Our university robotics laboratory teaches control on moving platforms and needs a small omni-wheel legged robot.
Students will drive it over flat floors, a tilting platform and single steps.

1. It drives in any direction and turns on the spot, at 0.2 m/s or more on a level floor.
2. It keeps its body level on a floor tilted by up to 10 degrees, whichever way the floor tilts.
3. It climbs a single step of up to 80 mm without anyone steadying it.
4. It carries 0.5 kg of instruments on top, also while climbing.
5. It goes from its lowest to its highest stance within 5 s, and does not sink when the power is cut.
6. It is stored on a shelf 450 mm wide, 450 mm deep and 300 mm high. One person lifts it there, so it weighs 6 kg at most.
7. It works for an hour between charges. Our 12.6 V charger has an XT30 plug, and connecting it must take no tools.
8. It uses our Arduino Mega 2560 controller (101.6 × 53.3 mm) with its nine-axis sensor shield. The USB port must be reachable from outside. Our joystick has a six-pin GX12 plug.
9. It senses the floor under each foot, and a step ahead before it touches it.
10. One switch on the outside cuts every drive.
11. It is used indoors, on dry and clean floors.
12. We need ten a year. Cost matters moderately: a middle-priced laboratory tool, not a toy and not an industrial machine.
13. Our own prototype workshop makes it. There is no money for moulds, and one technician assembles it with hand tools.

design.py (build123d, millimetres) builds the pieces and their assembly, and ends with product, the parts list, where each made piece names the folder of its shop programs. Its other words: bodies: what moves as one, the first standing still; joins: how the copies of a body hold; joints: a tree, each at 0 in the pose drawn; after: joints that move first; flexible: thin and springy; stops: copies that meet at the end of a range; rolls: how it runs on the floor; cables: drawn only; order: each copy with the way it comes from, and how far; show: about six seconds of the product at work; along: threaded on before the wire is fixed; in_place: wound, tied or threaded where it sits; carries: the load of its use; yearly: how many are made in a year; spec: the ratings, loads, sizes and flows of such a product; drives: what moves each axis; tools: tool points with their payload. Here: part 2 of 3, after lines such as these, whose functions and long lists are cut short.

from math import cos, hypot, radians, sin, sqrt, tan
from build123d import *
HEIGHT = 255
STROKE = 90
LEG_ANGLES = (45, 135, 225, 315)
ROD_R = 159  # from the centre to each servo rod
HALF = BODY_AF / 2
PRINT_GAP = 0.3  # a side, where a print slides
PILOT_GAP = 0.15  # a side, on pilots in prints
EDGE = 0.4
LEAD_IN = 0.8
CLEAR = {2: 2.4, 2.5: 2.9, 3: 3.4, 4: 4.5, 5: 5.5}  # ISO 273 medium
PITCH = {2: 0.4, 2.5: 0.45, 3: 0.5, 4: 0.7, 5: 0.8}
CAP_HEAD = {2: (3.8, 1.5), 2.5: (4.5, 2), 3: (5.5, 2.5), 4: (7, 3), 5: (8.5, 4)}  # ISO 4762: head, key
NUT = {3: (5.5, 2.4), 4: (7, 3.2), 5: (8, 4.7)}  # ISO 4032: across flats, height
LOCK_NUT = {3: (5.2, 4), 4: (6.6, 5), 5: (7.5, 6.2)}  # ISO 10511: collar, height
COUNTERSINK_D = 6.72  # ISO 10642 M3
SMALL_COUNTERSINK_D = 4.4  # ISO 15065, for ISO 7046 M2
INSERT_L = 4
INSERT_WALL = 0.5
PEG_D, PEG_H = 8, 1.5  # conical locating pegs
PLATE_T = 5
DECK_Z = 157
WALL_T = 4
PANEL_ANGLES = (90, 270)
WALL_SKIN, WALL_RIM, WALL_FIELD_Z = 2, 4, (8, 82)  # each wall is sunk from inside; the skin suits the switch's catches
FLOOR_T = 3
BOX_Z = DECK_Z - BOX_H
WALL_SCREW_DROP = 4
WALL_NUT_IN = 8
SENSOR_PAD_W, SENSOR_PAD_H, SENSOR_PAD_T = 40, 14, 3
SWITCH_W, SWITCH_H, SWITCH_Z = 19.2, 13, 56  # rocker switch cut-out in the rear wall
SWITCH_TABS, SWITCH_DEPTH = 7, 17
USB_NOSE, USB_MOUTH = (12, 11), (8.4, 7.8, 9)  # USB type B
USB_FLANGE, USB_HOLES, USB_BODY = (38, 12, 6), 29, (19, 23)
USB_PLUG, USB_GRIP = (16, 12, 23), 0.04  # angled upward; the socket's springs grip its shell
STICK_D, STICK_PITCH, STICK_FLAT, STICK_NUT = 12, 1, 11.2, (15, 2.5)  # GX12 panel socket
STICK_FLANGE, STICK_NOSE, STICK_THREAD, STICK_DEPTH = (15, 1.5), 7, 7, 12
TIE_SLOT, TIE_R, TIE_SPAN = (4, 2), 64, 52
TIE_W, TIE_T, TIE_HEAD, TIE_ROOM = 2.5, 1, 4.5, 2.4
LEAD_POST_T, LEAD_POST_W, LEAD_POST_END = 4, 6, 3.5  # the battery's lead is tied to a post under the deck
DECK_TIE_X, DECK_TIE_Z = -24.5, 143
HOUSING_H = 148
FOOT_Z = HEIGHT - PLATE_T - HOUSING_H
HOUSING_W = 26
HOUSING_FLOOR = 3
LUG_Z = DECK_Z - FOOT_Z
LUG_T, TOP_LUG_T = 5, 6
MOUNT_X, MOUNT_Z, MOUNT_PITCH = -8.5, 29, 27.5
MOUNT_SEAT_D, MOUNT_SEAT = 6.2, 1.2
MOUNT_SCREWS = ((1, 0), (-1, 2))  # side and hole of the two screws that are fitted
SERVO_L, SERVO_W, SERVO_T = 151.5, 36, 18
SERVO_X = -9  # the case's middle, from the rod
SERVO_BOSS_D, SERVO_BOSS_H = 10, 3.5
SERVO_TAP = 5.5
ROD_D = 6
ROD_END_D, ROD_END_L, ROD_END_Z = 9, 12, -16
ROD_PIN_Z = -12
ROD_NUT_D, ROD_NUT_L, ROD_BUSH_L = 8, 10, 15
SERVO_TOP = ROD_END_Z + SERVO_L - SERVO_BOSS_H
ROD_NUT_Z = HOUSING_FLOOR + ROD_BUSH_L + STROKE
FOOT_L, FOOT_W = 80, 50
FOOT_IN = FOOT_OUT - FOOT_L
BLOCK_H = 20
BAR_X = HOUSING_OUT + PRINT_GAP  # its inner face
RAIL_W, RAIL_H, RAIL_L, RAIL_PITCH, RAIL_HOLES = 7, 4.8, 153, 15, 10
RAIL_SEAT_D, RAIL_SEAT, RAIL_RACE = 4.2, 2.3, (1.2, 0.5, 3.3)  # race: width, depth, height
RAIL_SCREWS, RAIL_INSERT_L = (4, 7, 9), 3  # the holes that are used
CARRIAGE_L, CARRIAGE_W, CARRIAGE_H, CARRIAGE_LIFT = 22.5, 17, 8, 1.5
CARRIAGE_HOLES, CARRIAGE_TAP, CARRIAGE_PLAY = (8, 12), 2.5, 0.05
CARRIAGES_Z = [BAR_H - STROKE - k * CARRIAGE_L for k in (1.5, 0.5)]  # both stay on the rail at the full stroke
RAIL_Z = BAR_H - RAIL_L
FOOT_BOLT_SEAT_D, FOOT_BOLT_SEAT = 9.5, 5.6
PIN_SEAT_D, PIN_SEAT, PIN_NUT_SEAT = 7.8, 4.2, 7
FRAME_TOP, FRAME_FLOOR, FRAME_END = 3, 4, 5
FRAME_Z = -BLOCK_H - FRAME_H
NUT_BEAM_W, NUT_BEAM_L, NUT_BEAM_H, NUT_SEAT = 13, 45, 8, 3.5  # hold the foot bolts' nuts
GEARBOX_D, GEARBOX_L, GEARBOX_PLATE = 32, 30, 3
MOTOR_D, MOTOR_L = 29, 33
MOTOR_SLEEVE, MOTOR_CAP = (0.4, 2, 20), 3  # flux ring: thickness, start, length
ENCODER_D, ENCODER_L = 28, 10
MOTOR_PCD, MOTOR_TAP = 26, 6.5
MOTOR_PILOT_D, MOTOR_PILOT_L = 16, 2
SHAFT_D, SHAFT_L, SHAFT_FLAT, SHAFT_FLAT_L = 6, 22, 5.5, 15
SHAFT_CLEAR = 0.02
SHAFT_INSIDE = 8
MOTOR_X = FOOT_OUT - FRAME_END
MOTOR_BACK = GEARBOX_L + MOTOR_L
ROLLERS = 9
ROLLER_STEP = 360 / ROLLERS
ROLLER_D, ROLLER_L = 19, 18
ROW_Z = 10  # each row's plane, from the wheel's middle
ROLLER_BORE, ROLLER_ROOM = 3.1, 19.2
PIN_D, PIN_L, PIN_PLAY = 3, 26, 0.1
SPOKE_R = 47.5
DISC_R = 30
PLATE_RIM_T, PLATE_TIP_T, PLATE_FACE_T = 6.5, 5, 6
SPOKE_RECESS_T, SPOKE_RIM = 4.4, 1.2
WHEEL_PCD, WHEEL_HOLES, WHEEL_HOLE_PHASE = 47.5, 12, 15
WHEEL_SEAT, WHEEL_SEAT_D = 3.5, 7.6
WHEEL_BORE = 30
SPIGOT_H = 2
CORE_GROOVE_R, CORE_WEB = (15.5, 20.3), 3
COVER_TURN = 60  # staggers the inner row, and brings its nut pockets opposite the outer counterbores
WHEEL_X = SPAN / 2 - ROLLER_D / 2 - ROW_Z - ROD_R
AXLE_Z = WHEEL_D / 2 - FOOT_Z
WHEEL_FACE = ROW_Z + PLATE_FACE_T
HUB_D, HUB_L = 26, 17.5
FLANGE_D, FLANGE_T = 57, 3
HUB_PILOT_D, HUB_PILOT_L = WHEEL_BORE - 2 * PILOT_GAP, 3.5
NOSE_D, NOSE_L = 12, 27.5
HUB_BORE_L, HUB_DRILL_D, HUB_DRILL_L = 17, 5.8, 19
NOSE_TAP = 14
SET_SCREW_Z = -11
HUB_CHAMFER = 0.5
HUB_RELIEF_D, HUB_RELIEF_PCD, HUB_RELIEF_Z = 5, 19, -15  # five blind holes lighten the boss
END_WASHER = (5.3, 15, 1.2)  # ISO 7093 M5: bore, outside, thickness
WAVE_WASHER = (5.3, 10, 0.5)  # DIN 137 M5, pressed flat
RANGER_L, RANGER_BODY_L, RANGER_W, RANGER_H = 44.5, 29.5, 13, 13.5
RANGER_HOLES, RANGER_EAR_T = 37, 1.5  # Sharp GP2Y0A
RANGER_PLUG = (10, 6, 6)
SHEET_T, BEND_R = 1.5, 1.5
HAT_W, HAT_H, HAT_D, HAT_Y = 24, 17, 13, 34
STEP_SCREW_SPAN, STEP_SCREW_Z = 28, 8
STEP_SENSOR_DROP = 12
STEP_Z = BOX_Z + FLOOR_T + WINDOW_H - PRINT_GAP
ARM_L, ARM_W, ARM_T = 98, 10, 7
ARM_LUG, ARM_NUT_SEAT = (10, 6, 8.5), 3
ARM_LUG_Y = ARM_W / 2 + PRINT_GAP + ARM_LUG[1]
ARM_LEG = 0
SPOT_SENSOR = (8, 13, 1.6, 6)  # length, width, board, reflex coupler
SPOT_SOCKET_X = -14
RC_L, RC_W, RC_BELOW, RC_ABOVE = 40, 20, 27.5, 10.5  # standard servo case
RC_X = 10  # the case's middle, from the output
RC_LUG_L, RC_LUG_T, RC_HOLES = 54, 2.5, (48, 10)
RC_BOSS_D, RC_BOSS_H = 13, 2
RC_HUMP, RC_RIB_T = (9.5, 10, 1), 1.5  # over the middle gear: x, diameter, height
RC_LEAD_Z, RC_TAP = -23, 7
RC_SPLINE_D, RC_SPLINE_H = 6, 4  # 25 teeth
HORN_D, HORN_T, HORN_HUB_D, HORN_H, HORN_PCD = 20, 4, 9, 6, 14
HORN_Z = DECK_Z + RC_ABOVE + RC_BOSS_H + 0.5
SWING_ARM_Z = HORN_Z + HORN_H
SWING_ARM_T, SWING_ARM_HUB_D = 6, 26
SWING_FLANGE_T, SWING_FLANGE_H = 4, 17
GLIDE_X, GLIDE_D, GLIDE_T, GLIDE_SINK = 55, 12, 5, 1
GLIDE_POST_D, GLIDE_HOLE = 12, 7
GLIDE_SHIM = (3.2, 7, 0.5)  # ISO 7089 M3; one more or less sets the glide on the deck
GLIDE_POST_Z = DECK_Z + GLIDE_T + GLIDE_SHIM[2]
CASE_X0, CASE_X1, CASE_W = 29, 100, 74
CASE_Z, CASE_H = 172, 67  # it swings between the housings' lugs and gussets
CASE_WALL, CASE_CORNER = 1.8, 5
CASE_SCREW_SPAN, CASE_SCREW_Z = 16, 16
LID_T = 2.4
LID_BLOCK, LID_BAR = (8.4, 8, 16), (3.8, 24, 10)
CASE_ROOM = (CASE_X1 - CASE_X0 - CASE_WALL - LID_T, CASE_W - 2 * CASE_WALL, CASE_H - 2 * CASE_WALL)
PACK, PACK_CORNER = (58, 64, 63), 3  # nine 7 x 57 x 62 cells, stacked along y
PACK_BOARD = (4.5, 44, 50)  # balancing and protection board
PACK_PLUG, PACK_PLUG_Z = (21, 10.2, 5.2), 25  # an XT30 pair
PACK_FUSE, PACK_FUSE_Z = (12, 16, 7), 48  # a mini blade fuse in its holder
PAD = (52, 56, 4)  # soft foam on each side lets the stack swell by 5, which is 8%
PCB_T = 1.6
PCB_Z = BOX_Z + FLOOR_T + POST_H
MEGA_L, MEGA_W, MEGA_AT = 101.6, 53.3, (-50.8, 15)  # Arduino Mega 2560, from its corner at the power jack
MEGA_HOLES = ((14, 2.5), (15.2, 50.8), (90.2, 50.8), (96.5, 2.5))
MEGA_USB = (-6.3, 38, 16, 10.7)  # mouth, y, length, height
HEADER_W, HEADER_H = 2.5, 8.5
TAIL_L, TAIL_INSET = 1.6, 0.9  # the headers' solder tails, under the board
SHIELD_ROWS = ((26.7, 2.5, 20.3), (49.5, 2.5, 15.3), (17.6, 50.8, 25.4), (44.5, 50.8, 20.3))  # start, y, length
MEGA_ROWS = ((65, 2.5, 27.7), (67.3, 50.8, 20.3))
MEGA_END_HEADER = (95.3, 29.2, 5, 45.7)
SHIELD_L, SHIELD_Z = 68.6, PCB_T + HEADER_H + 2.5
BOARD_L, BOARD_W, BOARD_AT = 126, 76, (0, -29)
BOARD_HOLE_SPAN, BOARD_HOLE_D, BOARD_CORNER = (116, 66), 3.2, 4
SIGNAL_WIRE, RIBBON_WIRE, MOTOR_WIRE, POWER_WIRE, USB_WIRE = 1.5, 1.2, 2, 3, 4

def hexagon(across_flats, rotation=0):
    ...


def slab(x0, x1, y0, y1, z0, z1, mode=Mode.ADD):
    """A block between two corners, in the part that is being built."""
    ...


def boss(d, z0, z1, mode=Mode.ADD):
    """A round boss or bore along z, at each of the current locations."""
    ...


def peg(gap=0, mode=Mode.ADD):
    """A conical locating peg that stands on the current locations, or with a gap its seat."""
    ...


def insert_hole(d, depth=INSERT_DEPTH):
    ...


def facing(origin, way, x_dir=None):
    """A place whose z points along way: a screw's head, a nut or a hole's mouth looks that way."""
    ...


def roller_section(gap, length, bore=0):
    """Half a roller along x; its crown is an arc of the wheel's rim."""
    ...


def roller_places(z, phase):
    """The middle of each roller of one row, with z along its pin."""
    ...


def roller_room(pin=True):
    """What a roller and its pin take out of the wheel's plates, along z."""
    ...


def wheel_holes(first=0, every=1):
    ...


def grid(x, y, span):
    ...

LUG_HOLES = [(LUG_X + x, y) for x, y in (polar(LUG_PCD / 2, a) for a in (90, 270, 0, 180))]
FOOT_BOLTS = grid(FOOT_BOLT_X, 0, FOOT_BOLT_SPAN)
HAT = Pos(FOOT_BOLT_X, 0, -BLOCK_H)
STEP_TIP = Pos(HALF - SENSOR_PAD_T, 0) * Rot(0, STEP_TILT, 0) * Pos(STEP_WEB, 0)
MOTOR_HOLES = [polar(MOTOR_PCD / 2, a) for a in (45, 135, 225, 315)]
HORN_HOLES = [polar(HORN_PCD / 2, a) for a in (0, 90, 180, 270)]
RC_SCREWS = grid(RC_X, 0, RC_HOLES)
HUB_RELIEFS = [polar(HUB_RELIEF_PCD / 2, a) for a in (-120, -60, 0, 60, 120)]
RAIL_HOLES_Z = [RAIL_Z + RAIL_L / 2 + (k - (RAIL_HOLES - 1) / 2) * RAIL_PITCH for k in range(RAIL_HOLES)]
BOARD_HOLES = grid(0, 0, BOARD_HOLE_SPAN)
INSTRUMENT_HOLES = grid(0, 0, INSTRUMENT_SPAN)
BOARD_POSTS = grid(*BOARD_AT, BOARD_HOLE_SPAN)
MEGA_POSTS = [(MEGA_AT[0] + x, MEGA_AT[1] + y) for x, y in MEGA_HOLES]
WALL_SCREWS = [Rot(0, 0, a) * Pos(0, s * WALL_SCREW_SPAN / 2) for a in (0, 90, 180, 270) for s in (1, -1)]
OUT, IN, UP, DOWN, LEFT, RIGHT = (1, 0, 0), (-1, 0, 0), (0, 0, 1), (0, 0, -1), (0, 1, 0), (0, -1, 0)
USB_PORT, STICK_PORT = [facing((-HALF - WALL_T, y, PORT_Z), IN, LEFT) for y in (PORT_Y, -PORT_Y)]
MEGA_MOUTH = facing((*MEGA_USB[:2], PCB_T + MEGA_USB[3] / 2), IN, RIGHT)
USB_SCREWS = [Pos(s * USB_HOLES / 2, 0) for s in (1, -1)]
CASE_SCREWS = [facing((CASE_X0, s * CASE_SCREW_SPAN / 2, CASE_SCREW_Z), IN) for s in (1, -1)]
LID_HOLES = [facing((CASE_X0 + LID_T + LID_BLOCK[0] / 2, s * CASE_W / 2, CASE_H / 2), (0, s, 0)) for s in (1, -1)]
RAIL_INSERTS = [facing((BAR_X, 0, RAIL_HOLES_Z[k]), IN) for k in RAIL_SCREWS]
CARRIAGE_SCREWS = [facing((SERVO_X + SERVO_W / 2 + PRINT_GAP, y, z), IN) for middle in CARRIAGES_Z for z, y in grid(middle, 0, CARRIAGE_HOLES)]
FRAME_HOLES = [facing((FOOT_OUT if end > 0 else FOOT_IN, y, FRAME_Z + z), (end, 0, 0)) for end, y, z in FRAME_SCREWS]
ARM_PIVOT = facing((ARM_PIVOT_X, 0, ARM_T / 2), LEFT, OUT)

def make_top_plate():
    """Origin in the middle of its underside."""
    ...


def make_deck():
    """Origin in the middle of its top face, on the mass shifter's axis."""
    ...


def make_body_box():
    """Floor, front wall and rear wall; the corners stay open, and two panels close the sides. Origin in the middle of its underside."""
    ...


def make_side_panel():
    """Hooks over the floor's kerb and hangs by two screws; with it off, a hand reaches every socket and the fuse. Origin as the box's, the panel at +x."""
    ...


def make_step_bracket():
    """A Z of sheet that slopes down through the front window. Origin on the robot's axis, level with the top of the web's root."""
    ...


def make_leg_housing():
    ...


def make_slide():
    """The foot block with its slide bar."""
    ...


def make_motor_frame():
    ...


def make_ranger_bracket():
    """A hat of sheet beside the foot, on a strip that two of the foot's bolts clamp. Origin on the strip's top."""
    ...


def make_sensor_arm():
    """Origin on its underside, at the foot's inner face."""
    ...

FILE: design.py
# ================================================================ wheel
def make_wheel_cover():
    """The outer half of a roller row. Origin in the plane of the pins."""
    spoke = tan(radians(ROLLER_STEP / 2))
    root = (ROLLER_ROOM / 2 + SPOKE_RIM) / sin(radians(ROLLER_STEP / 2))
    tip = SPOKE_R - SPOKE_RIM
    with BuildPart() as cover:
        with BuildSketch(Plane.XZ):
            Polygon((WHEEL_BORE / 2 + EDGE, 0), (SPOKE_R, 0), (SPOKE_R, PLATE_TIP_T), (DISC_R, PLATE_RIM_T), (FLANGE_D / 2 + PRINT_GAP, PLATE_RIM_T),
                    (FLANGE_D / 2 + PRINT_GAP, PLATE_FACE_T), (WHEEL_BORE / 2 + EDGE, PLATE_FACE_T), (WHEEL_BORE / 2, PLATE_FACE_T - EDGE), (WHEEL_BORE / 2, EDGE), align=None)
        revolve(axis=Axis.Z)
        with Locations(*roller_places(0, ROLLER_STEP / 2)):
            add(roller_room(), mode=Mode.SUBTRACT)
        # A sunk triangle in each spoke
        with BuildSketch(Plane.XY.offset(SPOKE_RECESS_T)):
            with PolarLocations(0, ROLLERS):
                Polygon((root, 0), (tip, -(tip - root) * spoke), (tip, (tip - root) * spoke), align=None)
        extrude(amount=PLATE_RIM_T, mode=Mode.SUBTRACT)
        # Nut pockets and counterbores take turns
        with BuildSketch(Plane.XY.offset(PLATE_FACE_T)):
            with PolarLocations(WHEEL_PCD / 2, WHEEL_HOLES // 2, WHEEL_HOLE_PHASE):
                hexagon(NUT[4][0] + 2 * PILOT_GAP, 30)
            with Locations(*wheel_holes(1, 2)):
                Circle(WHEEL_SEAT_D / 2)
        extrude(amount=-WHEEL_SEAT, mode=Mode.SUBTRACT)
        with Locations(*wheel_holes()):
            Hole(CLEAR[4] / 2)
    return cover.part


def make_wheel_core():
    """The inner halves of both rows, half a roller out of step. Origin in the wheel's middle."""
    spigot = WHEEL_BORE / 2 - PILOT_GAP
    bore = NOSE_D / 2 + PILOT_GAP
    inner, outer = CORE_GROOVE_R
    half = [(DISC_R, ROW_Z - PLATE_RIM_T), (SPOKE_R, ROW_Z - PLATE_TIP_T), (SPOKE_R, ROW_Z),
            (outer, ROW_Z), (outer, CORE_WEB / 2), (inner, CORE_WEB / 2), (inner, ROW_Z), (spigot, ROW_Z), (spigot, ROW_Z + SPIGOT_H - EDGE),
            (spigot - EDGE, ROW_Z + SPIGOT_H), (bore + EDGE, ROW_Z + SPIGOT_H), (bore, ROW_Z + SPIGOT_H - EDGE)]
    with BuildPart() as core:
        with BuildSketch(Plane.XZ):
            Polygon(*half, *[(r, -z) for r, z in reversed(half)], align=None)
        revolve(axis=Axis.Z)
        with Locations(*roller_places(ROW_Z, ROLLER_STEP / 2), *roller_places(-ROW_Z, 0)):
            add(roller_room(pin=False), mode=Mode.SUBTRACT)
            Cylinder(PIN_D / 2, PIN_L)  # the rollers' steel pins, drawn as one with the core
        with Locations(*wheel_holes()):
            Hole(CLEAR[4] / 2)
    return core.part


def make_roller():
    with BuildPart() as roller:
        revolve(Plane.ZX * roller_section(0, ROLLER_L, ROLLER_BORE), Axis.Z)
        fillet(roller.edges().filter_by(GeomType.CIRCLE).filter_by(lambda e: ROLLER_BORE < e.radius < ROLLER_D), LEAD_IN)
    return roller.part


def make_wheel_hub():
    """Origin in the face of the flange that bears on the wheel."""
    c = HUB_CHAMFER
    with BuildPart() as hub:
        with BuildSketch(Plane.XZ):
            Polygon((0, -HUB_L), (HUB_D / 2 - c, -HUB_L), (HUB_D / 2, c - HUB_L), (HUB_D / 2, -FLANGE_T), (FLANGE_D / 2 - c, -FLANGE_T), (FLANGE_D / 2, c - FLANGE_T),
                    (FLANGE_D / 2, -c), (FLANGE_D / 2 - c, 0), (HUB_PILOT_D / 2, 0), (HUB_PILOT_D / 2, HUB_PILOT_L - c), (HUB_PILOT_D / 2 - c, HUB_PILOT_L),
                    (NOSE_D / 2, HUB_PILOT_L), (NOSE_D / 2, NOSE_L - c), (NOSE_D / 2 - c, NOSE_L), (0, NOSE_L), align=None)
        revolve(axis=Axis.Z)
        # Bore for the 6 mm motor shaft, and an M5 thread in the nose
        Hole((5 - PITCH[5]) / 2)
        with Locations(facing((0, 0, -HUB_L), DOWN)):
            CounterSinkHole(SHAFT_D / 2, SHAFT_D / 2 + c, HUB_BORE_L, 90)
            with Locations((0, 0, -HUB_DRILL_L)):
                boss(HUB_DRILL_D, 0, HUB_DRILL_L, Mode.SUBTRACT)
                Cone(0, HUB_DRILL_D / 2, HUB_DRILL_D / 2 / tan(radians(59)), align=(Align.CENTER, Align.CENTER, Align.MAX), mode=Mode.SUBTRACT)
        with Locations((0, 0, NOSE_L)):
            CounterSinkHole(5 / 2, 5 / 2 + c, NOSE_TAP, 90)
        with Locations(facing((-HUB_D / 2, 0, SET_SCREW_Z), IN)):
            Hole(4 / 2, HUB_D / 2)
        with Locations(*wheel_holes()):
            Hole(CLEAR[4] / 2)
        with Locations(*HUB_RELIEFS):
            boss(HUB_RELIEF_D, HUB_RELIEF_Z, HUB_PILOT_L, Mode.SUBTRACT)
    return hub.part


# ================================================================ mass shifter
def make_swing_arm():
    """Leads the battery case from the servo's horn, by a flange on its lid. Origin on the horn's face."""
    side = SWING_ARM_HUB_D / 2
    with BuildPart() as arm:
        boss(SWING_ARM_HUB_D, -PEG_H, SWING_ARM_T)
        slab(0, CASE_X0, -side, side, -PEG_H, SWING_ARM_T)
        slab(CASE_X0 - SWING_FLANGE_T, CASE_X0, -side, side, 0, SWING_FLANGE_H)
        # A recess centres it on the horn
        boss(HORN_D + 2 * PILOT_GAP, -PEG_H, 0, Mode.SUBTRACT)
        Hole(MOUNT_SEAT_D / 2)
        with Locations(*HORN_HOLES):
            Hole(CLEAR[3] / 2)
        with Locations((0, 0, CASE_Z - SWING_ARM_Z)):
            with Locations(*CASE_SCREWS):
                boss(CLEAR[3], 0, SWING_FLANGE_T, Mode.SUBTRACT)
            with Locations(facing((CASE_X0, 0, CASE_SCREW_Z), OUT)):
                peg()
    return arm.part


def make_glide():
    """Origin in the face that runs on the deck."""
    with BuildPart() as glide:
        boss(GLIDE_D, 0, GLIDE_T)
        chamfer(glide.edges().group_by(Axis.Z)[0], LEAD_IN)
        with Locations(facing((0, 0, 0), DOWN)):
            CounterSinkHole(CLEAR[3] / 2, COUNTERSINK_D / 2 + GLIDE_SINK, GLIDE_T, 90)
    return glide.part


def make_battery_case():
    """Open toward the shifter's axis, so that the cells lie against its outer end. Origin on that axis, level with its underside."""
    mouth, post = CASE_X0 + LID_T, GLIDE_POST_Z - CASE_Z
    with BuildPart() as case:
        slab(mouth, CASE_X1, -CASE_W / 2, CASE_W / 2, 0, CASE_H)
        fillet(case.edges().filter_by(Axis.X), CASE_CORNER)
        chamfer(case.edges().group_by(Axis.X)[-1], LEAD_IN)
        slab(mouth, CASE_X1 - CASE_WALL, -CASE_ROOM[1] / 2, CASE_ROOM[1] / 2, CASE_WALL, CASE_H - CASE_WALL, Mode.SUBTRACT)
        fillet(case.edges(Select.LAST).filter_by(Axis.X), CASE_CORNER - CASE_WALL)
        chamfer(case.faces().sort_by(Axis.X)[0].inner_wires()[0].edges(), EDGE)
        # A post under the cells runs on the deck, on a glide
        with BuildSketch(Plane.XZ):
            with Locations((GLIDE_X, 0)):
                Polygon((-GLIDE_POST_D / 2, 0), (-GLIDE_POST_D / 2, post), (GLIDE_POST_D / 2, post), (GLIDE_POST_D / 2 - post, 0), align=None)
        extrude(amount=GLIDE_POST_D / 2, both=True)
        with Locations(facing((GLIDE_X, 0, post), DOWN)):
            insert_hole(3, GLIDE_HOLE)
        with Locations(*LID_HOLES):
            Hole(CLEAR[3] / 2, CASE_WALL)
    return case.part


def make_battery_lid():
    """The case's inner end. The pack's plug and fuse stand out through it, so a hand parts the plug to charge the pack. Origin as the case's."""
    mouth = CASE_X0 + LID_T
    with BuildPart() as lid:
        slab(CASE_X0, mouth, -CASE_W / 2, CASE_W / 2, 0, CASE_H)
        fillet(lid.edges().filter_by(Axis.X), CASE_CORNER)
        chamfer(lid.edges().group_by(Axis.X)[0], LEAD_IN)
        # Two blocks enter the case, hold the pack in and take the screws
        with Locations(*[(mouth + LID_BLOCK[0] / 2, s * (CASE_ROOM[1] - LID_BLOCK[1]) / 2, CASE_H / 2) for s in (1, -1)]):
            Box(*LID_BLOCK)
        chamfer(lid.edges().group_by(Axis.X)[-1], LEAD_IN)
        with Locations(*[p * Pos(0, 0, -CASE_WALL) for p in LID_HOLES]):
            insert_hole(3)
        # A bar takes the swing arm's screws and peg
        with Locations((mouth + LID_BAR[0] / 2, 0, CASE_SCREW_Z)):
            Box(*LID_BAR)
        with Locations(*CASE_SCREWS):
            insert_hole(3, LID_T + LID_BAR[0])
        with Locations(facing((CASE_X0, 0, CASE_SCREW_Z), OUT)):
            peg(PILOT_GAP, Mode.SUBTRACT)
        for (_, width, height), z in ((PACK_PLUG, PACK_PLUG_Z), (PACK_FUSE, PACK_FUSE_Z)):
            with Locations((CASE_X0, 0, CASE_WALL + z)):
                Box(2 * LID_T, width + 2 * LEAD_IN, height + 2 * LEAD_IN, mode=Mode.SUBTRACT)
    return lid.part


def make_swell_pad():
    """As cut; the case squeezes it by a fifth. Origin in the middle of the face that is stuck to the pack."""
    with BuildPart() as pad:
        with BuildSketch():
            Rectangle(*PAD[:2])
        extrude(amount=PAD[2])
    return pad.part


def make_driver_board():
    """The bare board for four H-bridges, the fuses, the legs' shunts, the 6 V and 5 V regulators, and a socket for every lead."""
    with BuildPart() as board:
        with BuildSketch():
            RectangleRounded(BOARD_L, BOARD_W, BOARD_CORNER)
            with Locations(*BOARD_HOLES):
                Circle(BOARD_HOLE_D / 2, mode=Mode.SUBTRACT)
        extrude(amount=PCB_T)
    return board.part


# ================================================================ bought units
def make_leg_servo():
    with BuildPart() as case:
        slab(SERVO_X - SERVO_W / 2, SERVO_X + SERVO_W / 2, -SERVO_T / 2, SERVO_T / 2, HOUSING_FLOOR, SERVO_TOP)
        fillet(case.edges().filter_by(Axis.Z), 1.5)
        # End cap: hinge boss and six screw heads
        boss(SERVO_BOSS_D, SERVO_TOP, SERVO_TOP + SERVO_BOSS_H)
        boss(3, SERVO_TOP, SERVO_TOP + SERVO_BOSS_H, Mode.SUBTRACT)
        with PolarLocations(SERVO_BOSS_D / 2, 4):
            boss(2.5, SERVO_TOP, SERVO_TOP + SERVO_BOSS_H, Mode.SUBTRACT)
        with Locations((SERVO_X, 0)):
            with GridLocations(SERVO_W / 2 - 3, SERVO_T - 5, 3, 2):
                boss(3, SERVO_TOP, SERVO_TOP + 1)
        boss(ROD_D + 0.1, HOUSING_FLOOR, ROD_NUT_Z, Mode.SUBTRACT)
        boss(ROD_NUT_D + 0.2, ROD_NUT_Z - STROKE, ROD_NUT_Z + ROD_NUT_L, Mode.SUBTRACT)
        with Locations(*[facing((MOUNT_X, s * SERVO_T / 2, MOUNT_Z + k * MOUNT_PITCH), (0, s, 0)) for s in (1, -1) for k in range(3)]):
            Hole(3 / 2, SERVO_TAP + 1)
    return case.part


def make_servo_rod():
    with BuildPart() as rod:
        boss(ROD_END_D, ROD_END_Z, ROD_END_Z + ROD_END_L)
        chamfer(rod.edges().filter_by(GeomType.CIRCLE), EDGE)
        boss(ROD_D, ROD_END_Z, ROD_NUT_Z)
        boss(ROD_NUT_D, ROD_NUT_Z, ROD_NUT_Z + ROD_NUT_L)
        with Locations(facing((0, 0, ROD_PIN_Z), LEFT)):
            Hole(4.1 / 2)
    return rod.part


def rail_section(gap=0):
    """The rail along z, standing on x = 0 and facing -x, with a race in each side."""
    width, depth, height = RAIL_RACE
    with BuildSketch() as section:
        Rectangle(RAIL_H + gap, RAIL_W + 2 * gap, align=(Align.MAX, Align.CENTER))
        with Locations((-height, 0)):
            with GridLocations(0, RAIL_W + 2 * gap, 1, 2):
                Rectangle(width - 2 * gap, 2 * depth, mode=Mode.SUBTRACT)
    return section.sketch


def make_guide_rail():
    """MGN7. Origin as the slide's."""
    with BuildPart() as rail:
        extrude(Pos(BAR_X, 0, RAIL_Z) * rail_section(), amount=RAIL_L, dir=UP)
        with Locations(*[facing((BAR_X - RAIL_H, 0, z), IN) for z in RAIL_HOLES_Z]):
            CounterBoreHole(CLEAR[2] / 2, RAIL_SEAT_D / 2, RAIL_SEAT, RAIL_H)
    return rail.part


def make_guide_carriage():
    """MGN7C. Origin in the rail's base, level with its own middle."""
    with BuildPart() as carriage:
        slab(-CARRIAGE_H, -CARRIAGE_LIFT, -CARRIAGE_W / 2, CARRIAGE_W / 2, -CARRIAGE_L / 2, CARRIAGE_L / 2)
        extrude(rail_section(CARRIAGE_PLAY), amount=CARRIAGE_L, both=True, mode=Mode.SUBTRACT)
        with Locations(*[facing((-CARRIAGE_H, y, z), IN) for z, y in grid(0, 0, CARRIAGE_HOLES)]):
            Hole(2 / 2, CARRIAGE_TAP + 0.5)
    return carriage.part


def make_gearmotor():
    """Origin in its mounting face, with the shaft along +z."""
    with BuildPart() as motor:
        boss(GEARBOX_D, -GEARBOX_L, 0)
        boss(GEARBOX_D, GEARBOX_PLATE - GEARBOX_L, -GEARBOX_PLATE, Mode.SUBTRACT)
        boss(GEARBOX_D - 0.6, GEARBOX_PLATE - GEARBOX_L, -GEARBOX_PLATE)
        # The can, with its flux ring and the seam of its end cap
        boss(MOTOR_D, MOTOR_CAP - MOTOR_BACK, -GEARBOX_L)
        boss(MOTOR_D - 0.6, -MOTOR_BACK, -GEARBOX_L)
        boss(MOTOR_D + 2 * MOTOR_SLEEVE[0], -GEARBOX_L - sum(MOTOR_SLEEVE[1:]), -GEARBOX_L - MOTOR_SLEEVE[1])
        boss(MOTOR_PILOT_D, 0, MOTOR_PILOT_L)
        boss(SHAFT_D + 0.04, -SHAFT_INSIDE, MOTOR_PILOT_L, Mode.SUBTRACT)
        with Locations(*MOTOR_HOLES):
            boss(3, -MOTOR_TAP, 0, Mode.SUBTRACT)
    return motor.part


def make_motor_shaft():
    with BuildPart() as shaft:
        boss(SHAFT_D - SHAFT_CLEAR, -SHAFT_INSIDE, SHAFT_L)
        chamfer(shaft.edges().group_by(Axis.Z)[-1], EDGE)
        slab(-SHAFT_D, SHAFT_D / 2 - SHAFT_FLAT, -SHAFT_D, SHAFT_D, SHAFT_L - SHAFT_FLAT_L, SHAFT_L, Mode.SUBTRACT)
    return shaft.part


def make_encoder():
    """The Hall encoder on the motor's back, with its socket. Origin as the gearmotor's."""
    with BuildPart() as encoder:
        boss(ENCODER_D, -MOTOR_BACK - PCB_T, -MOTOR_BACK)
        boss(ENCODER_D - 8, -MOTOR_BACK - ENCODER_L, -MOTOR_BACK)
        slab(-4, 4, -ENCODER_D / 2 - 1, 5 - ENCODER_D / 2, -MOTOR_BACK - ENCODER_L, -MOTOR_BACK - PCB_T)
    return encoder.part


def make_ranger():
    """Sharp infrared ranger. Origin in its back; it looks along +z, with the socket toward +y."""
    plug_l, plug_w, plug_h = RANGER_PLUG
    with BuildPart() as ranger:
        with BuildSketch():
            SlotOverall(RANGER_L, RANGER_L - RANGER_HOLES)
            with GridLocations(RANGER_HOLES, 0, 2, 1):
                Circle(3.2 / 2, mode=Mode.SUBTRACT)
        extrude(amount=RANGER_EAR_T)
        slab(-RANGER_BODY_L / 2, RANGER_BODY_L / 2, -RANGER_W / 2, RANGER_W / 2, 0, plug_h)
        slab(-RANGER_BODY_L / 2, RANGER_BODY_L / 2, -4, 4, plug_h, RANGER_H)
        slab(-plug_l / 2, plug_l / 2, RANGER_W / 2, RANGER_W / 2 + plug_w, 0, plug_h)
        with Locations((-10, 0, RANGER_H), (10, 0, RANGER_H)):
            Hole(3, 1)
    return ranger.part


def make_spot_sensor():
    """A reflex coupler on a small board that hangs under the arm's tip. Origin in its screw hole."""
    length, width, board, coupler = SPOT_SENSOR
    with BuildPart() as sensor:
        slab(-2 * length, length / 2, -width / 2, width / 2, -board, 0)
        slab(2 - 2 * length, -length, -5, 5, -board - coupler, -board)
        slab(SPOT_SOCKET_X - 2, SPOT_SOCKET_X + 2, -4, 4, 0, coupler)
        Hole(3.2 / 2)
    return sensor.part


def make_rotary_servo():
    """Origin on the output's axis, in the underside of its lugs."""
    with BuildPart() as case:
        slab(RC_X - RC_L / 2, RC_X + RC_L / 2, -RC_W / 2, RC_W / 2, -RC_BELOW, RC_ABOVE)
        fillet(case.edges().filter_by(Axis.Z), 1.5)
        slab(RC_X - RC_LUG_L / 2, RC_X + RC_LUG_L / 2, 1 - RC_W / 2, RC_W / 2 - 1, 0, RC_LUG_T)
        boss(RC_BOSS_D, RC_ABOVE, RC_ABOVE + RC_BOSS_H)
        with Locations((RC_HUMP[0], 0)):
            boss(RC_HUMP[1], RC_ABOVE, RC_ABOVE + RC_HUMP[2])
        # A rib on each lug
        with BuildSketch(Plane.XZ):
            with Locations((RC_X, RC_LUG_T)):
                Polygon((-RC_LUG_L / 2, 0), (RC_LUG_L / 2, 0), (RC_L / 2, RC_LUG_T), (-RC_L / 2, RC_LUG_T), align=None)
        extrude(amount=RC_RIB_T / 2, both=True)
        boss(RC_SPLINE_D + 0.06, 0, RC_ABOVE + RC_BOSS_H, Mode.SUBTRACT)
        with Locations(*RC_SCREWS):
            Hole(4 / 2)
    return case.part


def make_servo_output():
    top = RC_ABOVE + RC_BOSS_H + RC_SPLINE_H
    with BuildPart() as output:
        boss(RC_SPLINE_D, 0, top)
        slab(RC_SPLINE_D / 2 - 0.5, RC_SPLINE_D, -RC_SPLINE_D, RC_SPLINE_D, top - RC_SPLINE_H, top, Mode.SUBTRACT)
        boss(3, top - RC_TAP, top, Mode.SUBTRACT)
    return output.part


def make_servo_horn():
    """Round metal horn. Origin in the end of its hub."""
    socket = DECK_Z + RC_ABOVE + RC_BOSS_H + RC_SPLINE_H - HORN_Z
    with BuildPart() as horn:
        boss(HORN_HUB_D, 0, HORN_H)
        boss(HORN_D, HORN_H - HORN_T, HORN_H)
        with BuildSketch():
            Circle(RC_SPLINE_D / 2)
            with Locations((RC_SPLINE_D / 2 - 0.5, 0)):
                Rectangle(RC_SPLINE_D, RC_SPLINE_D, align=(Align.MIN, Align.CENTER), mode=Mode.SUBTRACT)
        extrude(amount=socket, mode=Mode.SUBTRACT)
        Hole(3.2 / 2)
        with Locations(*HORN_HOLES):
            Hole(3 / 2)
    return horn.part


def make_battery():
    """Origin in the middle of the cells' lower inner edge."""
    with BuildPart() as pack:
        Box(*PACK, align=(Align.MIN, Align.CENTER, Align.MIN))
        fillet(pack.edges(), PACK_CORNER)
        with Locations((-PACK_BOARD[0] / 2, 0, PACK[2] / 2)):
            Box(*PACK_BOARD)
        # Plug and fuse are drawn as one with the pack
        for size, z in ((PACK_PLUG, PACK_PLUG_Z), (PACK_FUSE, PACK_FUSE_Z)):
            with Locations((-PACK_BOARD[0], 0, z)):
                Box(*size, align=(Align.MAX, Align.CENTER, Align.CENTER))
    return pack.part


def make_controller():
    """Arduino Mega 2560. Origin in its underside, at the corner by the power jack."""
    end_x, end_y, end_w, end_l = MEGA_END_HEADER
    usb_x, usb_y, usb_l, usb_h = MEGA_USB
    top = PCB_T + HEADER_H
    with BuildPart() as mega:
        slab(0, MEGA_L, 0, MEGA_W, 0, PCB_T)
        for x, y, length in SHIELD_ROWS + MEGA_ROWS:
            slab(x, x + length, y - HEADER_W / 2, y + HEADER_W / 2, PCB_T, top)
        for x, y, length in SHIELD_ROWS:
            slab(x + 1, x + length - 1, y - 0.3, y + 0.3, top - 6, top, Mode.SUBTRACT)
        slab(end_x - end_w / 2, end_x + end_w / 2, end_y - end_l / 2, end_y + end_l / 2, PCB_T, top)
        # Each header's solder tails are drawn as one strip
        for x, y, length, width in [(*row, HEADER_W) for row in SHIELD_ROWS + MEGA_ROWS] + [(end_x - end_w / 2, end_y, end_w, end_l)]:
            with Locations((x + length / 2, y, -TAIL_L / 2)):
                Box(length - 2 * TAIL_INSET, width - 2 * TAIL_INSET, TAIL_L)
        slab(usb_x, usb_x + usb_l, usb_y - USB_NOSE[0] / 2, usb_y + USB_NOSE[0] / 2, PCB_T, PCB_T + usb_h)
        with Locations(MEGA_MOUTH):
            Box(*USB_MOUTH, align=(Align.CENTER, Align.CENTER, Align.MAX), mode=Mode.SUBTRACT)
        slab(-2, 11, 3.3, 12.3, PCB_T, PCB_T + 10.7)  # power jack
        slab(45, 59, 21, 35, PCB_T, PCB_T + 1)  # ATmega2560
        with Locations(*MEGA_HOLES):
            boss(3.2, 0, PCB_T, Mode.SUBTRACT)
    return mega.part


def make_imu_shield():
    """Nine-axis motion shield. Origin as the controller's."""
    top = SHIELD_Z + PCB_T
    with BuildPart() as shield:
        slab(0, SHIELD_L, 0, MEGA_W, SHIELD_Z, top)
        for x, y, length in SHIELD_ROWS:
            slab(x, x + length, y - HEADER_W / 2, y + HEADER_W / 2, PCB_T + HEADER_H, top + HEADER_H)
            slab(x + 1, x + length - 1, y - 0.32, y + 0.32, PCB_T + HEADER_H - 5.5, SHIELD_Z)  # pins
        with Locations((40, 41, top + 3.5)):
            with GridLocations(9.5, 0, 5, 1):
                Box(8, 6, 7)  # sensor sockets
        slab(48, 53, 20, 24, top, top + 1)  # the inertial sensor
    return shield.part


def make_main_switch():
    with BuildPart() as switch:
        slab(-10.5, 10.5, -7.5, 7.5, 0, 2)
        slab(-9.5, 9.5, -6.35, 6.35, -11, 0)
        with GridLocations(SWITCH_TABS, 0, 2, 1):
            slab(-0.4, 0.4, -2.4, 2.4, -SWITCH_DEPTH, -11)
        with BuildSketch(Plane.XZ):
            Polygon((-8, 2), (8, 2), (8, 3), (-8, 5), align=None)
        extrude(amount=5, both=True)
    return switch.part


def make_usb_plug():
    """Origin in the socket's mouth, with y up."""
    length, width, height = USB_PLUG
    with BuildPart() as plug:
        slab(-width / 2, width / 2, -MEGA_USB[3] / 2, height - MEGA_USB[3] / 2, 0, length)
        fillet(plug.edges().filter_by(Axis.Y), 2)
        Box(USB_MOUTH[0] + USB_GRIP, *USB_MOUTH[1:], align=(Align.CENTER, Align.CENTER, Align.MAX))
    return plug.part


def make_usb_socket():
    """The panel end of the USB lead. Origin in the wall's outer face."""
    length, width, depth = USB_FLANGE
    with BuildPart() as socket:
        with BuildSketch(Plane.XY.offset(-WALL_SKIN)):
            SlotOverall(length, width)
            with Locations(*USB_SCREWS):
                Circle(3 / 2, mode=Mode.SUBTRACT)
        extrude(amount=-depth)
        slab(-USB_BODY[0] / 2, USB_BODY[0] / 2, -width / 2, width / 2, -WALL_SKIN - USB_BODY[1], -WALL_SKIN)
        Box(*USB_NOSE, WALL_SKIN, align=(Align.CENTER, Align.CENTER, Align.MAX))
        Box(*USB_MOUTH, align=(Align.CENTER, Align.CENTER, Align.MAX), mode=Mode.SUBTRACT)
    return socket.part


def make_joystick_socket():
    """Origin in the wall's outer face."""
    with BuildPart() as socket:
        with BuildSketch():
            Circle(STICK_D / 2)
            Rectangle(STICK_D, STICK_FLAT, mode=Mode.INTERSECT)
        extrude(amount=-STICK_THREAD)
        boss(STICK_D - 3, -STICK_DEPTH, 0)
        boss(STICK_FLANGE[0], 0, STICK_FLANGE[1])
        boss(STICK_D, 0, STICK_NOSE)
        boss(STICK_D - 2.5, 0, STICK_NOSE, Mode.SUBTRACT)
        with PolarLocations(STICK_D / 4, 6):
            boss(1, 0, STICK_NOSE - 1)
    return socket.part


def make_joystick_nut():
    with BuildPart() as nut:
        with BuildSketch():
            hexagon(STICK_NUT[0])
            Circle(STICK_D / 2, mode=Mode.SUBTRACT)
        extrude(amount=STICK_NUT[1])
    return nut.part


# ================================================================ standard parts
def key_socket(across_flats, top, depth):
    with BuildPart() as socket:
        with BuildSketch(Plane.XY.offset(top)):
            hexagon(across_flats)
        extrude(amount=-depth)
    return socket.part

def make_cap_screw(d, length):
    head, key = CAP_HEAD[d]
    with BuildPart() as screw:
        boss(head, 0, d)
        chamfer(screw.edges().group_by(Axis.Z)[-1], d / 12)
        boss(d, -length, 0)
        add(key_socket(key, d, 0.55 * d), mode=Mode.SUBTRACT)
    return screw.part


def make_round_head_screw(d, length, head, height, key):
    with BuildPart() as screw:
        with BuildSketch(Plane.XZ):
            with BuildLine():
                Polyline((0.2 * head, height), (0, height), (0, -length), (d / 2, -length), (d / 2, 0), (head / 2, 0), (head / 2, height / 6))
                RadiusArc((head / 2, height / 6), (0.2 * head, height), -0.55 * head)
            make_face()
        revolve(axis=Axis.Z)
        add(key_socket(key, height, 0.6 * height), mode=Mode.SUBTRACT)
    return screw.part


def make_button_screw(length):
    """ISO 7380 M3."""
    return make_round_head_screw(3, length, 5.7, 1.65, 2)


def make_countersunk_screw(length):
    """ISO 10642 M3."""
    with BuildPart() as screw:
        Cone(3 / 2, COUNTERSINK_D / 2, (COUNTERSINK_D - 3) / 2, align=(Align.CENTER, Align.CENTER, Align.MAX))
        boss(3, -length, 0)
        add(key_socket(2, 0, 1.3), mode=Mode.SUBTRACT)
    return screw.part


def make_carriage_screw():
    """ISO 7046 M2 x 4."""
    with BuildPart() as screw:
        Cone(2 / 2, SMALL_COUNTERSINK_D / 2, (SMALL_COUNTERSINK_D - 2) / 2, align=(Align.CENTER, Align.CENTER, Align.MAX))
        boss(2, -4, 0)
        with PolarLocations(0, 2, angular_range=180):
            Box(1.9, 0.5, 1.6, mode=Mode.SUBTRACT)
    return screw.part


def make_set_screw(d, length):
    with BuildPart() as screw:
        boss(d, -length, 0)
        chamfer(screw.edges().group_by(Axis.Z)[0], 0.12 * d)
        add(key_socket(d / 2, 0, d), mode=Mode.SUBTRACT)
    return screw.part


def make_nut(d):
    across_flats, height = NUT[d]
    with BuildPart() as nut:
        with BuildSketch():
            hexagon(across_flats)
            Circle(d / 2, mode=Mode.SUBTRACT)
        extrude(amount=height)
    return nut.part


def make_lock_nut(d):
    collar, height = LOCK_NUT[d]
    with BuildPart() as nut:
        add(make_nut(d))
        boss(collar, NUT[d][1], height)
        Hole(d / 2)
    return nut.part


def make_ring(bore, outside, z0, z1):
    with BuildPart() as ring:
        boss(outside, z0, z1)
        Hole(bore / 2)
    return ring.part


def make_insert(d, length=INSERT_L):
    return make_ring(d, d + 2 * INSERT_WALL, -length, 0)


def make_cable_tie():
    """Drawn tight round the floor and the leads under it. Origin in the floor's underside."""
    with BuildPart() as tie:
        slab(-TIE_W / 2, TIE_W / 2, -(TIE_SPAN + TIE_T) / 2, (TIE_SPAN + TIE_T) / 2, -TIE_ROOM - TIE_T, FLOOR_T + TIE_T)
        slab(-TIE_W / 2, TIE_W / 2, -(TIE_SPAN - TIE_T) / 2, (TIE_SPAN - TIE_T) / 2, -TIE_ROOM, FLOOR_T, Mode.SUBTRACT)
        with Locations((0, (TIE_HEAD - TIE_SPAN) / 2, -TIE_ROOM - TIE_HEAD / 2)):
            Box(TIE_HEAD, TIE_HEAD, TIE_HEAD)
    return tie.part


def make_lead_tie():
    """Drawn tight round a post and the battery's two wires. Origin between the wires."""
    x0, x1, side = -POWER_WIRE / 2, POWER_WIRE / 2 + LEAD_POST_T, LEAD_POST_W / 2
    with BuildPart() as tie:
        slab(x0 - TIE_T, x1 + TIE_T, -side - TIE_T, side + TIE_T, -TIE_W / 2, TIE_W / 2)
        slab(x0, x1, -side, side, -TIE_W / 2, TIE_W / 2, Mode.SUBTRACT)
        with Locations((x1 + TIE_HEAD / 2, 0)):
            Box(TIE_HEAD, TIE_HEAD, TIE_HEAD)
    return tie.part


# ================================================================ places
LEGS = [Rot(0, 0, a) * Pos(ROD_R, 0, FOOT_Z) for a in LEG_ANGLES]
MOTOR = Pos(MOTOR_X, 0, AXLE_Z) * Rot(0, 90, 0)
WHEEL = Pos(WHEEL_X, 0, AXLE_Z) * Rot(0, 90, 0)
WHEELS = [leg * WHEEL for leg in LEGS]
ROLLER_PLACES = roller_places(ROW_Z, ROLLER_STEP / 2) + roller_places(-ROW_Z, 0)
HUB = Pos(0, 0, -WHEEL_FACE)
FOOT_RANGER = HAT * facing((0, HAT_Y, -HAT_H), DOWN, IN)
STEP_RANGER = Pos(0, 0, STEP_Z) * STEP_TIP * facing((0, 0, -STEP_SENSOR_DROP), OUT, LEFT)
RANGERS = [leg * FOOT_RANGER for leg in LEGS] + [STEP_RANGER]
EARS = [Pos(s * RANGER_HOLES / 2, 0) for s in (1, -1)]
ARM = LEGS[ARM_LEG] * Pos(FOOT_IN, 0, FRAME_Z + FRAME_FLOOR)
CASE = Pos(0, 0, CASE_Z)
BATTERY = CASE * Pos(CASE_X1 - CASE_WALL - PACK[0], 0, CASE_WALL)
MEGA = Pos(*MEGA_AT, PCB_Z)
BOARD = Pos(*BOARD_AT, PCB_Z)
SWITCH = facing((-HALF - WALL_T, 0, BOX_Z + SWITCH_Z), IN, LEFT)
LID_SCREWS = [CASE * p for p in LID_HOLES]
BOX = Pos(0, 0, BOX_Z)
STEP_SCREWS = [facing((HALF - SENSOR_PAD_T, s * STEP_SCREW_SPAN / 2, STEP_Z + STEP_SCREW_Z), IN) for s in (1, -1)]
SERVO_SCREWS = [facing((MOUNT_X, s * (HOUSING_W / 2 - MOUNT_SEAT), MOUNT_Z + k * MOUNT_PITCH), (0, s, 0)) for s, k in MOUNT_SCREWS]
SEAT_Z = WHEEL_FACE - WHEEL_SEAT
HUB_BOLTS, ROW_BOLTS = wheel_holes(0, 4), wheel_holes(1, 4)


def at(points, z):
    return [Pos(x, y, z) for x, y in points]


def each(frames, places):
    return [frame * place for frame in frames for place in places]


def pocketed(points, z, way):
    """Nuts in the wheel's pockets, with a flat toward the rim."""
    return [facing((x, y, z), way, (-y, x, 0)) for x, y in points]


if __name__ == "__main__":
    housing, leg_servo, servo_rod, slide, frame = make_leg_housing(), make_leg_servo(), make_servo_rod(), make_slide(), make_motor_frame()
    gearmotor, motor_shaft, encoder, ranger, ranger_bracket = make_gearmotor(), make_motor_shaft(), make_encoder(), make_ranger(), make_ranger_bracket()
    hub, core, cover, roller, side_panel, swell_pad = make_wheel_hub(), make_wheel_core(), make_wheel_cover(), make_roller(), make_side_panel(), make_swell_pad()
    rail, carriage, carriage_screw, m2x5, m2_insert = make_guide_rail(), make_guide_carriage(), make_carriage_screw(), make_cap_screw(2, 5), make_insert(2, RAIL_INSERT_L)
    m3_nut, m4_nut, m3_insert, small_insert = make_nut(3), make_nut(4), make_insert(3), make_insert(2.5)
    m3_lock_nut, m4_lock_nut, m5_lock_nut, wave_washer = make_lock_nut(3), make_lock_nut(4), make_lock_nut(5), make_ring(*WAVE_WASHER[:2], 0, WAVE_WASHER[2])
    m3x6, m3x8, m3x16, m3x10_sunk = make_button_screw(6), make_button_screw(8), make_button_screw(16), make_countersunk_screw(10)
    m3x10, m3x8_cap, small_screw, set_screw = make_button_screw(10), make_cap_screw(3, 8), make_cap_screw(2.5, 6), make_set_screw(4, 10)
    m4x30, m4x35, m4x45, m5x12, m5x25 = make_cap_screw(4, 30), make_cap_screw(4, 35), make_cap_screw(4, 45), make_cap_screw(5, 12), make_cap_screw(5, 25)
    end_washer, tapping_screw, cable_tie = make_ring(*END_WASHER[:2], 0, END_WASHER[2]), make_round_head_screw(2.9, 9.5, 5.5, 2.4, 1.5), make_cable_tie()
    assembly = Compound(children=[
        BOX * make_body_box(),  # Body box-1
        *[Rot(0, 0, a) * BOX * side_panel for a in PANEL_ANGLES],  # Side panel
        Pos(0, 0, DECK_Z) * make_deck(),  # Deck-1
        Pos(0, 0, HEIGHT - PLATE_T) * make_top_plate(),  # Top plate-1
        *[p * facing((HALF + WALL_T, 0, DECK_Z - WALL_SCREW_DROP), OUT) * m3x16 for p in WALL_SCREWS],  # Wall screw
        *[p * facing((HALF - WALL_NUT_IN, 0, DECK_Z - WALL_SCREW_DROP), IN, UP) * m3_nut for p in WALL_SCREWS],  # Wall nut
        BOARD * make_driver_board(),  # Driver board-1
        *[p * m3_insert for p in at(BOARD_POSTS, PCB_Z)],  # Board insert
        *[p * m3x6 for p in at(BOARD_POSTS, PCB_Z + PCB_T)],  # Board screw
        MEGA * make_controller(),  # Controller-1
        MEGA * make_imu_shield(),  # IMU shield-1
        *[p * small_insert for p in at(MEGA_POSTS, PCB_Z)],  # Controller insert
        *[p * small_screw for p in at(MEGA_POSTS, PCB_Z + PCB_T)],  # Controller screw
        SWITCH * make_main_switch(),  # Main switch-1
        MEGA * MEGA_MOUTH * make_usb_plug(),  # USB plug-1
        BOX * USB_PORT * make_usb_socket(),  # USB socket-1
        *[BOX * USB_PORT * p * m3x6 for p in USB_SCREWS],  # USB screw
        BOX * STICK_PORT * make_joystick_socket(),  # Joystick socket-1
        BOX * STICK_PORT * Pos(0, 0, -WALL_SKIN - STICK_NUT[1]) * make_joystick_nut(),  # Joystick nut-1
        Pos(DECK_TIE_X, 0, DECK_TIE_Z) * make_lead_tie(),  # Lead tie-1
        *[Rot(0, 0, a) * Pos(TIE_R, 0, BOX_Z) * cable_tie for a in LEG_ANGLES],  # Cable tie
        Pos(0, 0, STEP_Z) * make_step_bracket(),  # Step bracket-1
        *[p * m3_insert for p in STEP_SCREWS],  # Bracket insert
        *[p * Pos(0, 0, SHEET_T) * m3x6 for p in STEP_SCREWS],  # Bracket screw
        *[p * ranger for p in RANGERS],  # Infrared ranger
        *[p * Pos(0, 0, RANGER_EAR_T) * m3x8 for p in each(RANGERS, EARS)],  # Ranger screw
        *[p * facing((0, 0, -SHEET_T), DOWN, LEFT) * m3_lock_nut for p in each(RANGERS, EARS)],  # Ranger nut
        Pos(0, 0, DECK_Z) * make_rotary_servo(),  # Rotary servo-1
        Pos(0, 0, DECK_Z) * make_servo_output(),  # Servo output-1
        *[p * tapping_screw for p in at(RC_SCREWS, DECK_Z + RC_LUG_T)],  # Servo lug screw
        Pos(0, 0, HORN_Z) * make_servo_horn(),  # Servo horn-1
        Pos(0, 0, SWING_ARM_Z) * m3x8_cap,  # Horn screw-1
        Pos(0, 0, SWING_ARM_Z) * make_swing_arm(),  # Swing arm-1
        *[p * m3x10 for p in at(HORN_HOLES, SWING_ARM_Z + SWING_ARM_T)],  # Swing arm screw
        Pos(GLIDE_X, 0, DECK_Z) * make_glide(),  # Glide-1
        Pos(GLIDE_X, 0, DECK_Z + GLIDE_T) * make_ring(*GLIDE_SHIM[:2], 0, GLIDE_SHIM[2]),  # Glide shim-1
        facing((GLIDE_X, 0, GLIDE_POST_Z), DOWN) * m3_insert,  # Glide insert-1
        facing((GLIDE_X, 0, DECK_Z + GLIDE_SINK), DOWN) * m3x10_sunk,  # Glide screw-1
        CASE * make_battery_case(),  # Battery case-1
        *[CASE * p * m3_insert for p in CASE_SCREWS],  # Case insert
        *[CASE * p * Pos(0, 0, SWING_FLANGE_T) * m3x8 for p in CASE_SCREWS],  # Case screw
        BATTERY * make_battery(),  # Battery-1
        *[BATTERY * facing((PACK[0] / 2, s * PACK[1] / 2, PACK[2] / 2), (0, s, 0), OUT) * swell_pad for s in (1, -1)],  # Swell pad
        CASE * make_battery_lid(),  # Battery lid-1
        *[p * Pos(0, 0, -CASE_WALL) * m3_insert for p in LID_SCREWS],  # Lid insert
        *[p * m3x6 for p in LID_SCREWS],  # Lid screw
        *[leg * housing for leg in LEGS],  # Leg housing
        *[p * m3_insert for p in each(LEGS, at(LUG_HOLES, LUG_Z))],  # Deck insert
        *[p * m3x10 for p in each(LEGS, at(LUG_HOLES, LUG_Z + LUG_T))],  # Lug screw
        *[p * m3_insert for p in each(LEGS, at(LUG_HOLES[:2], HOUSING_H))],  # Top insert
        *[p * m3x10 for p in each(LEGS, at(LUG_HOLES[:2], HOUSING_H + PLATE_T))],  # Top screw
        *[p * m3_insert for p in at(INSTRUMENT_HOLES, HEIGHT)],  # Instrument insert
        *[leg * leg_servo for leg in LEGS],  # Leg servo
        *[leg * servo_rod for leg in LEGS],  # Servo rod
        *[p * m3x8 for p in each(LEGS, SERVO_SCREWS)],  # Servo screw
        *[leg * slide for leg in LEGS],  # Slide
        *[leg * rail for leg in LEGS],  # Guide rail
        *[p * m2_insert for p in each(LEGS, RAIL_INSERTS)],  # Rail insert
        *[p * Pos(0, 0, RAIL_H - RAIL_SEAT) * m2x5 for p in each(LEGS, RAIL_INSERTS)],  # Rail screw
        *[leg * Pos(BAR_X, 0, z) * carriage for leg in LEGS for z in CARRIAGES_Z],  # Guide carriage
        *[p * carriage_screw for p in each(LEGS, CARRIAGE_SCREWS)],  # Carriage screw
        *[leg * facing((0, PIN_SEAT - FOOT_W / 2, ROD_PIN_Z), RIGHT) * m4x45 for leg in LEGS],  # Rod screw
        *[leg * facing((0, FOOT_W / 2 - PIN_NUT_SEAT, ROD_PIN_Z), LEFT, OUT) * m4_lock_nut for leg in LEGS],  # Rod nut
        *[leg * frame for leg in LEGS],  # Motor frame
        *[p * m5x25 for p in each(LEGS, at(FOOT_BOLTS, -FOOT_BOLT_SEAT))],  # Foot bolt
        *[leg * facing((x, y, -BLOCK_H - NUT_SEAT), DOWN, LEFT) * m5_lock_nut for leg in LEGS for x, y in FOOT_BOLTS],  # Foot nut
        *[leg * HAT * ranger_bracket for leg in LEGS],  # Ranger bracket
        *[leg * MOTOR * gearmotor for leg in LEGS],  # Gearmotor
        *[leg * MOTOR * motor_shaft for leg in LEGS],  # Motor shaft
        *[leg * MOTOR * encoder for leg in LEGS],  # Encoder
        *[leg * MOTOR * p * m3x10_sunk for leg in LEGS for p in at(MOTOR_HOLES, FRAME_END)],  # Motor screw
        ARM * make_sensor_arm(),  # Sensor arm-1
        ARM * ARM_PIVOT * facing((0, 0, -ARM_LUG_Y), DOWN) * make_button_screw(25),  # Arm screw-1
        ARM * ARM_PIVOT * Pos(0, 0, ARM_LUG_Y - ARM_NUT_SEAT) * m3_lock_nut,  # Arm nut-1
        *[LEGS[ARM_LEG] * p * tapping_screw for p in FRAME_HOLES],  # Frame screw
        ARM * Pos(-ARM_L, 0) * make_spot_sensor(),  # Spot sensor-1
        ARM * Pos(-ARM_L, 0, ARM_T) * make_cap_screw(3, 14),  # Spot screw-1
        ARM * facing((-ARM_L, 0, -SPOT_SENSOR[2]), DOWN) * m3_lock_nut,  # Spot nut-1
        *[wheel * HUB * hub for wheel in WHEELS],  # Wheel hub
        *[wheel * HUB * facing((SHAFT_D / 2 - SHAFT_FLAT - 10, 0, SET_SCREW_Z), IN) * set_screw for wheel in WHEELS],  # Hub set screw
        *[wheel * core for wheel in WHEELS],  # Wheel core
        *[p * cover for p in each(WHEELS, [Pos(0, 0, ROW_Z), Rot(0, 0, COVER_TURN) * Rot(180, 0, 0) * Pos(0, 0, ROW_Z)])],  # Wheel cover
        *[p * roller for p in each(WHEELS, ROLLER_PLACES)],  # Roller
        *[p * m4x30 for p in each(WHEELS, at(ROW_BOLTS, SEAT_Z))],  # Row bolt
        *[p * m4_nut for p in each(WHEELS, pocketed(ROW_BOLTS, -SEAT_Z, DOWN))],  # Row nut
        *[wheel * HUB * facing((x, y, -FLANGE_T), DOWN) * m4x35 for wheel in WHEELS for x, y in HUB_BOLTS],  # Hub bolt
        *[p * m4_nut for p in each(WHEELS, pocketed(HUB_BOLTS, SEAT_Z, UP))],  # Hub nut
        *[wheel * Pos(0, 0, ROW_Z + SPIGOT_H) * end_washer for wheel in WHEELS],  # End washer
        *[wheel * Pos(0, 0, ROW_Z + SPIGOT_H + END_WASHER[2]) * wave_washer for wheel in WHEELS],  # Spring washer
        *[wheel * Pos(0, 0, ROW_Z + SPIGOT_H + END_WASHER[2] + WAVE_WASHER[2]) * m5x12 for wheel in WHEELS],  # End screw
    ])


# ================================================================ product
def some(piece, count, group=0):
    """The names of a piece's copies on one leg or wheel."""
    return [f"{piece}-{group * count + k + 1}" for k in range(count)]


def point(place, *xyz):
    return [round(v, 2) for v in (place * Pos(*xyz)).position]


def way(place, *xyz):
    return [round(v, 5) for v in (place * Pos(*xyz)).position - place.position]


def thread(d, start, end, male=False):
    return {"male": male, "d": d, "pitch": PITCH[d], "from": list(start), "to": list(end)}


def printed(folder, finish="#26272b plastic"):
    return {"folder": folder, "material": "PLA", "finish": finish}


def put(copies, direction, travel):
    return {"put": copies, "from": list(direction), "travel": travel}


def leg_joint(n):
    """The chain starts at a foot that stays on the floor, so the body rises as the legs go out."""
    foot = f"foot {n + 1}"
    on, moves, axis = (foot, "body", UP) if n == STANDING_LEG else ("body", foot, DOWN)
    return {"name": f"leg {n + 1}", "type": "slide", "on": on, "moves": moves, "at": point(LEGS[n], 0, 0, 0), "axis": axis, "range": [0, STROKE]}


def body_copies():
    counts = {"Body box": 1, "Deck": 1, "Top plate": 1, "Wall screw": 8, "Wall nut": 8, "Driver board": 1, "Board insert": 4, "Board screw": 4, "Controller": 1,
              "IMU shield": 1, "Controller insert": 4, "Controller screw": 4, "Main switch": 1, "Step bracket": 1, "Bracket insert": 2, "Bracket screw": 2,
              "Rotary servo": 1, "Servo lug screw": 4, "Leg housing": 4, "Deck insert": 16, "Lug screw": 16, "Top insert": 8, "Top screw": 8, "Instrument insert": 4, "Leg servo": 4, "Servo screw": 8,
              "Cable tie": 4, "Lead tie": 1, "Side panel": 2, "Guide carriage": 8, "Carriage screw": 32,
              "USB plug": 1, "USB socket": 1, "USB screw": 2, "Joystick socket": 1, "Joystick nut": 1}
    return [copy for piece, count in counts.items() for copy in some(piece, count)] + ["Infrared ranger-5", *some("Ranger screw", 2, 4), *some("Ranger nut", 2, 4)]


def foot_copies(n):
    counts = {"Slide": 1, "Servo rod": 1, "Rod screw": 1, "Rod nut": 1, "Motor frame": 1, "Foot bolt": 4, "Foot nut": 4, "Ranger bracket": 1,
              "Infrared ranger": 1, "Ranger screw": 2, "Ranger nut": 2, "Gearmotor": 1, "Encoder": 1, "Motor screw": 4, "Guide rail": 1, "Rail insert": 3, "Rail screw": 3}
    arm = ["Arm screw-1", "Arm nut-1", *some("Frame screw", 2)]
    return [copy for piece, count in counts.items() for copy in some(piece, count, n)] + arm * (n == ARM_LEG)


def wheel_copies(n):
    counts = {"Wheel core": 1, "Wheel cover": 2, "Wheel hub": 1, "Motor shaft": 1, "Hub set screw": 1,
              "Row bolt": 3, "Row nut": 3, "Hub bolt": 3, "Hub nut": 3, "End washer": 1, "Spring washer": 1, "End screw": 1}
    return [copy for piece, count in counts.items() for copy in some(piece, count, n)]


def wheel_steps(n):
    """The wheel comes whole; the hub is bolted on."""
    wheel, one = WHEELS[n], lambda piece: some(piece, 1, n)
    out, back = way(wheel, *UP), way(wheel, *DOWN)
    return [
        {"group": f"wheel {n + 1}", "steps": [
            {"put": one("Wheel core") + some("Wheel cover", 2, n) + some("Roller", 2 * ROLLERS, n) + some("Row bolt", 3, n) + some("Row nut", 3, n)},
            put(one("Wheel hub"), back, 35), put(some("Hub nut", 3, n), out, 10), put(some("Hub bolt", 3, n), back, 45),
            put(one("End washer"), out, 10), put(one("Spring washer"), out, 10), put(one("End screw"), out, 25)]}]
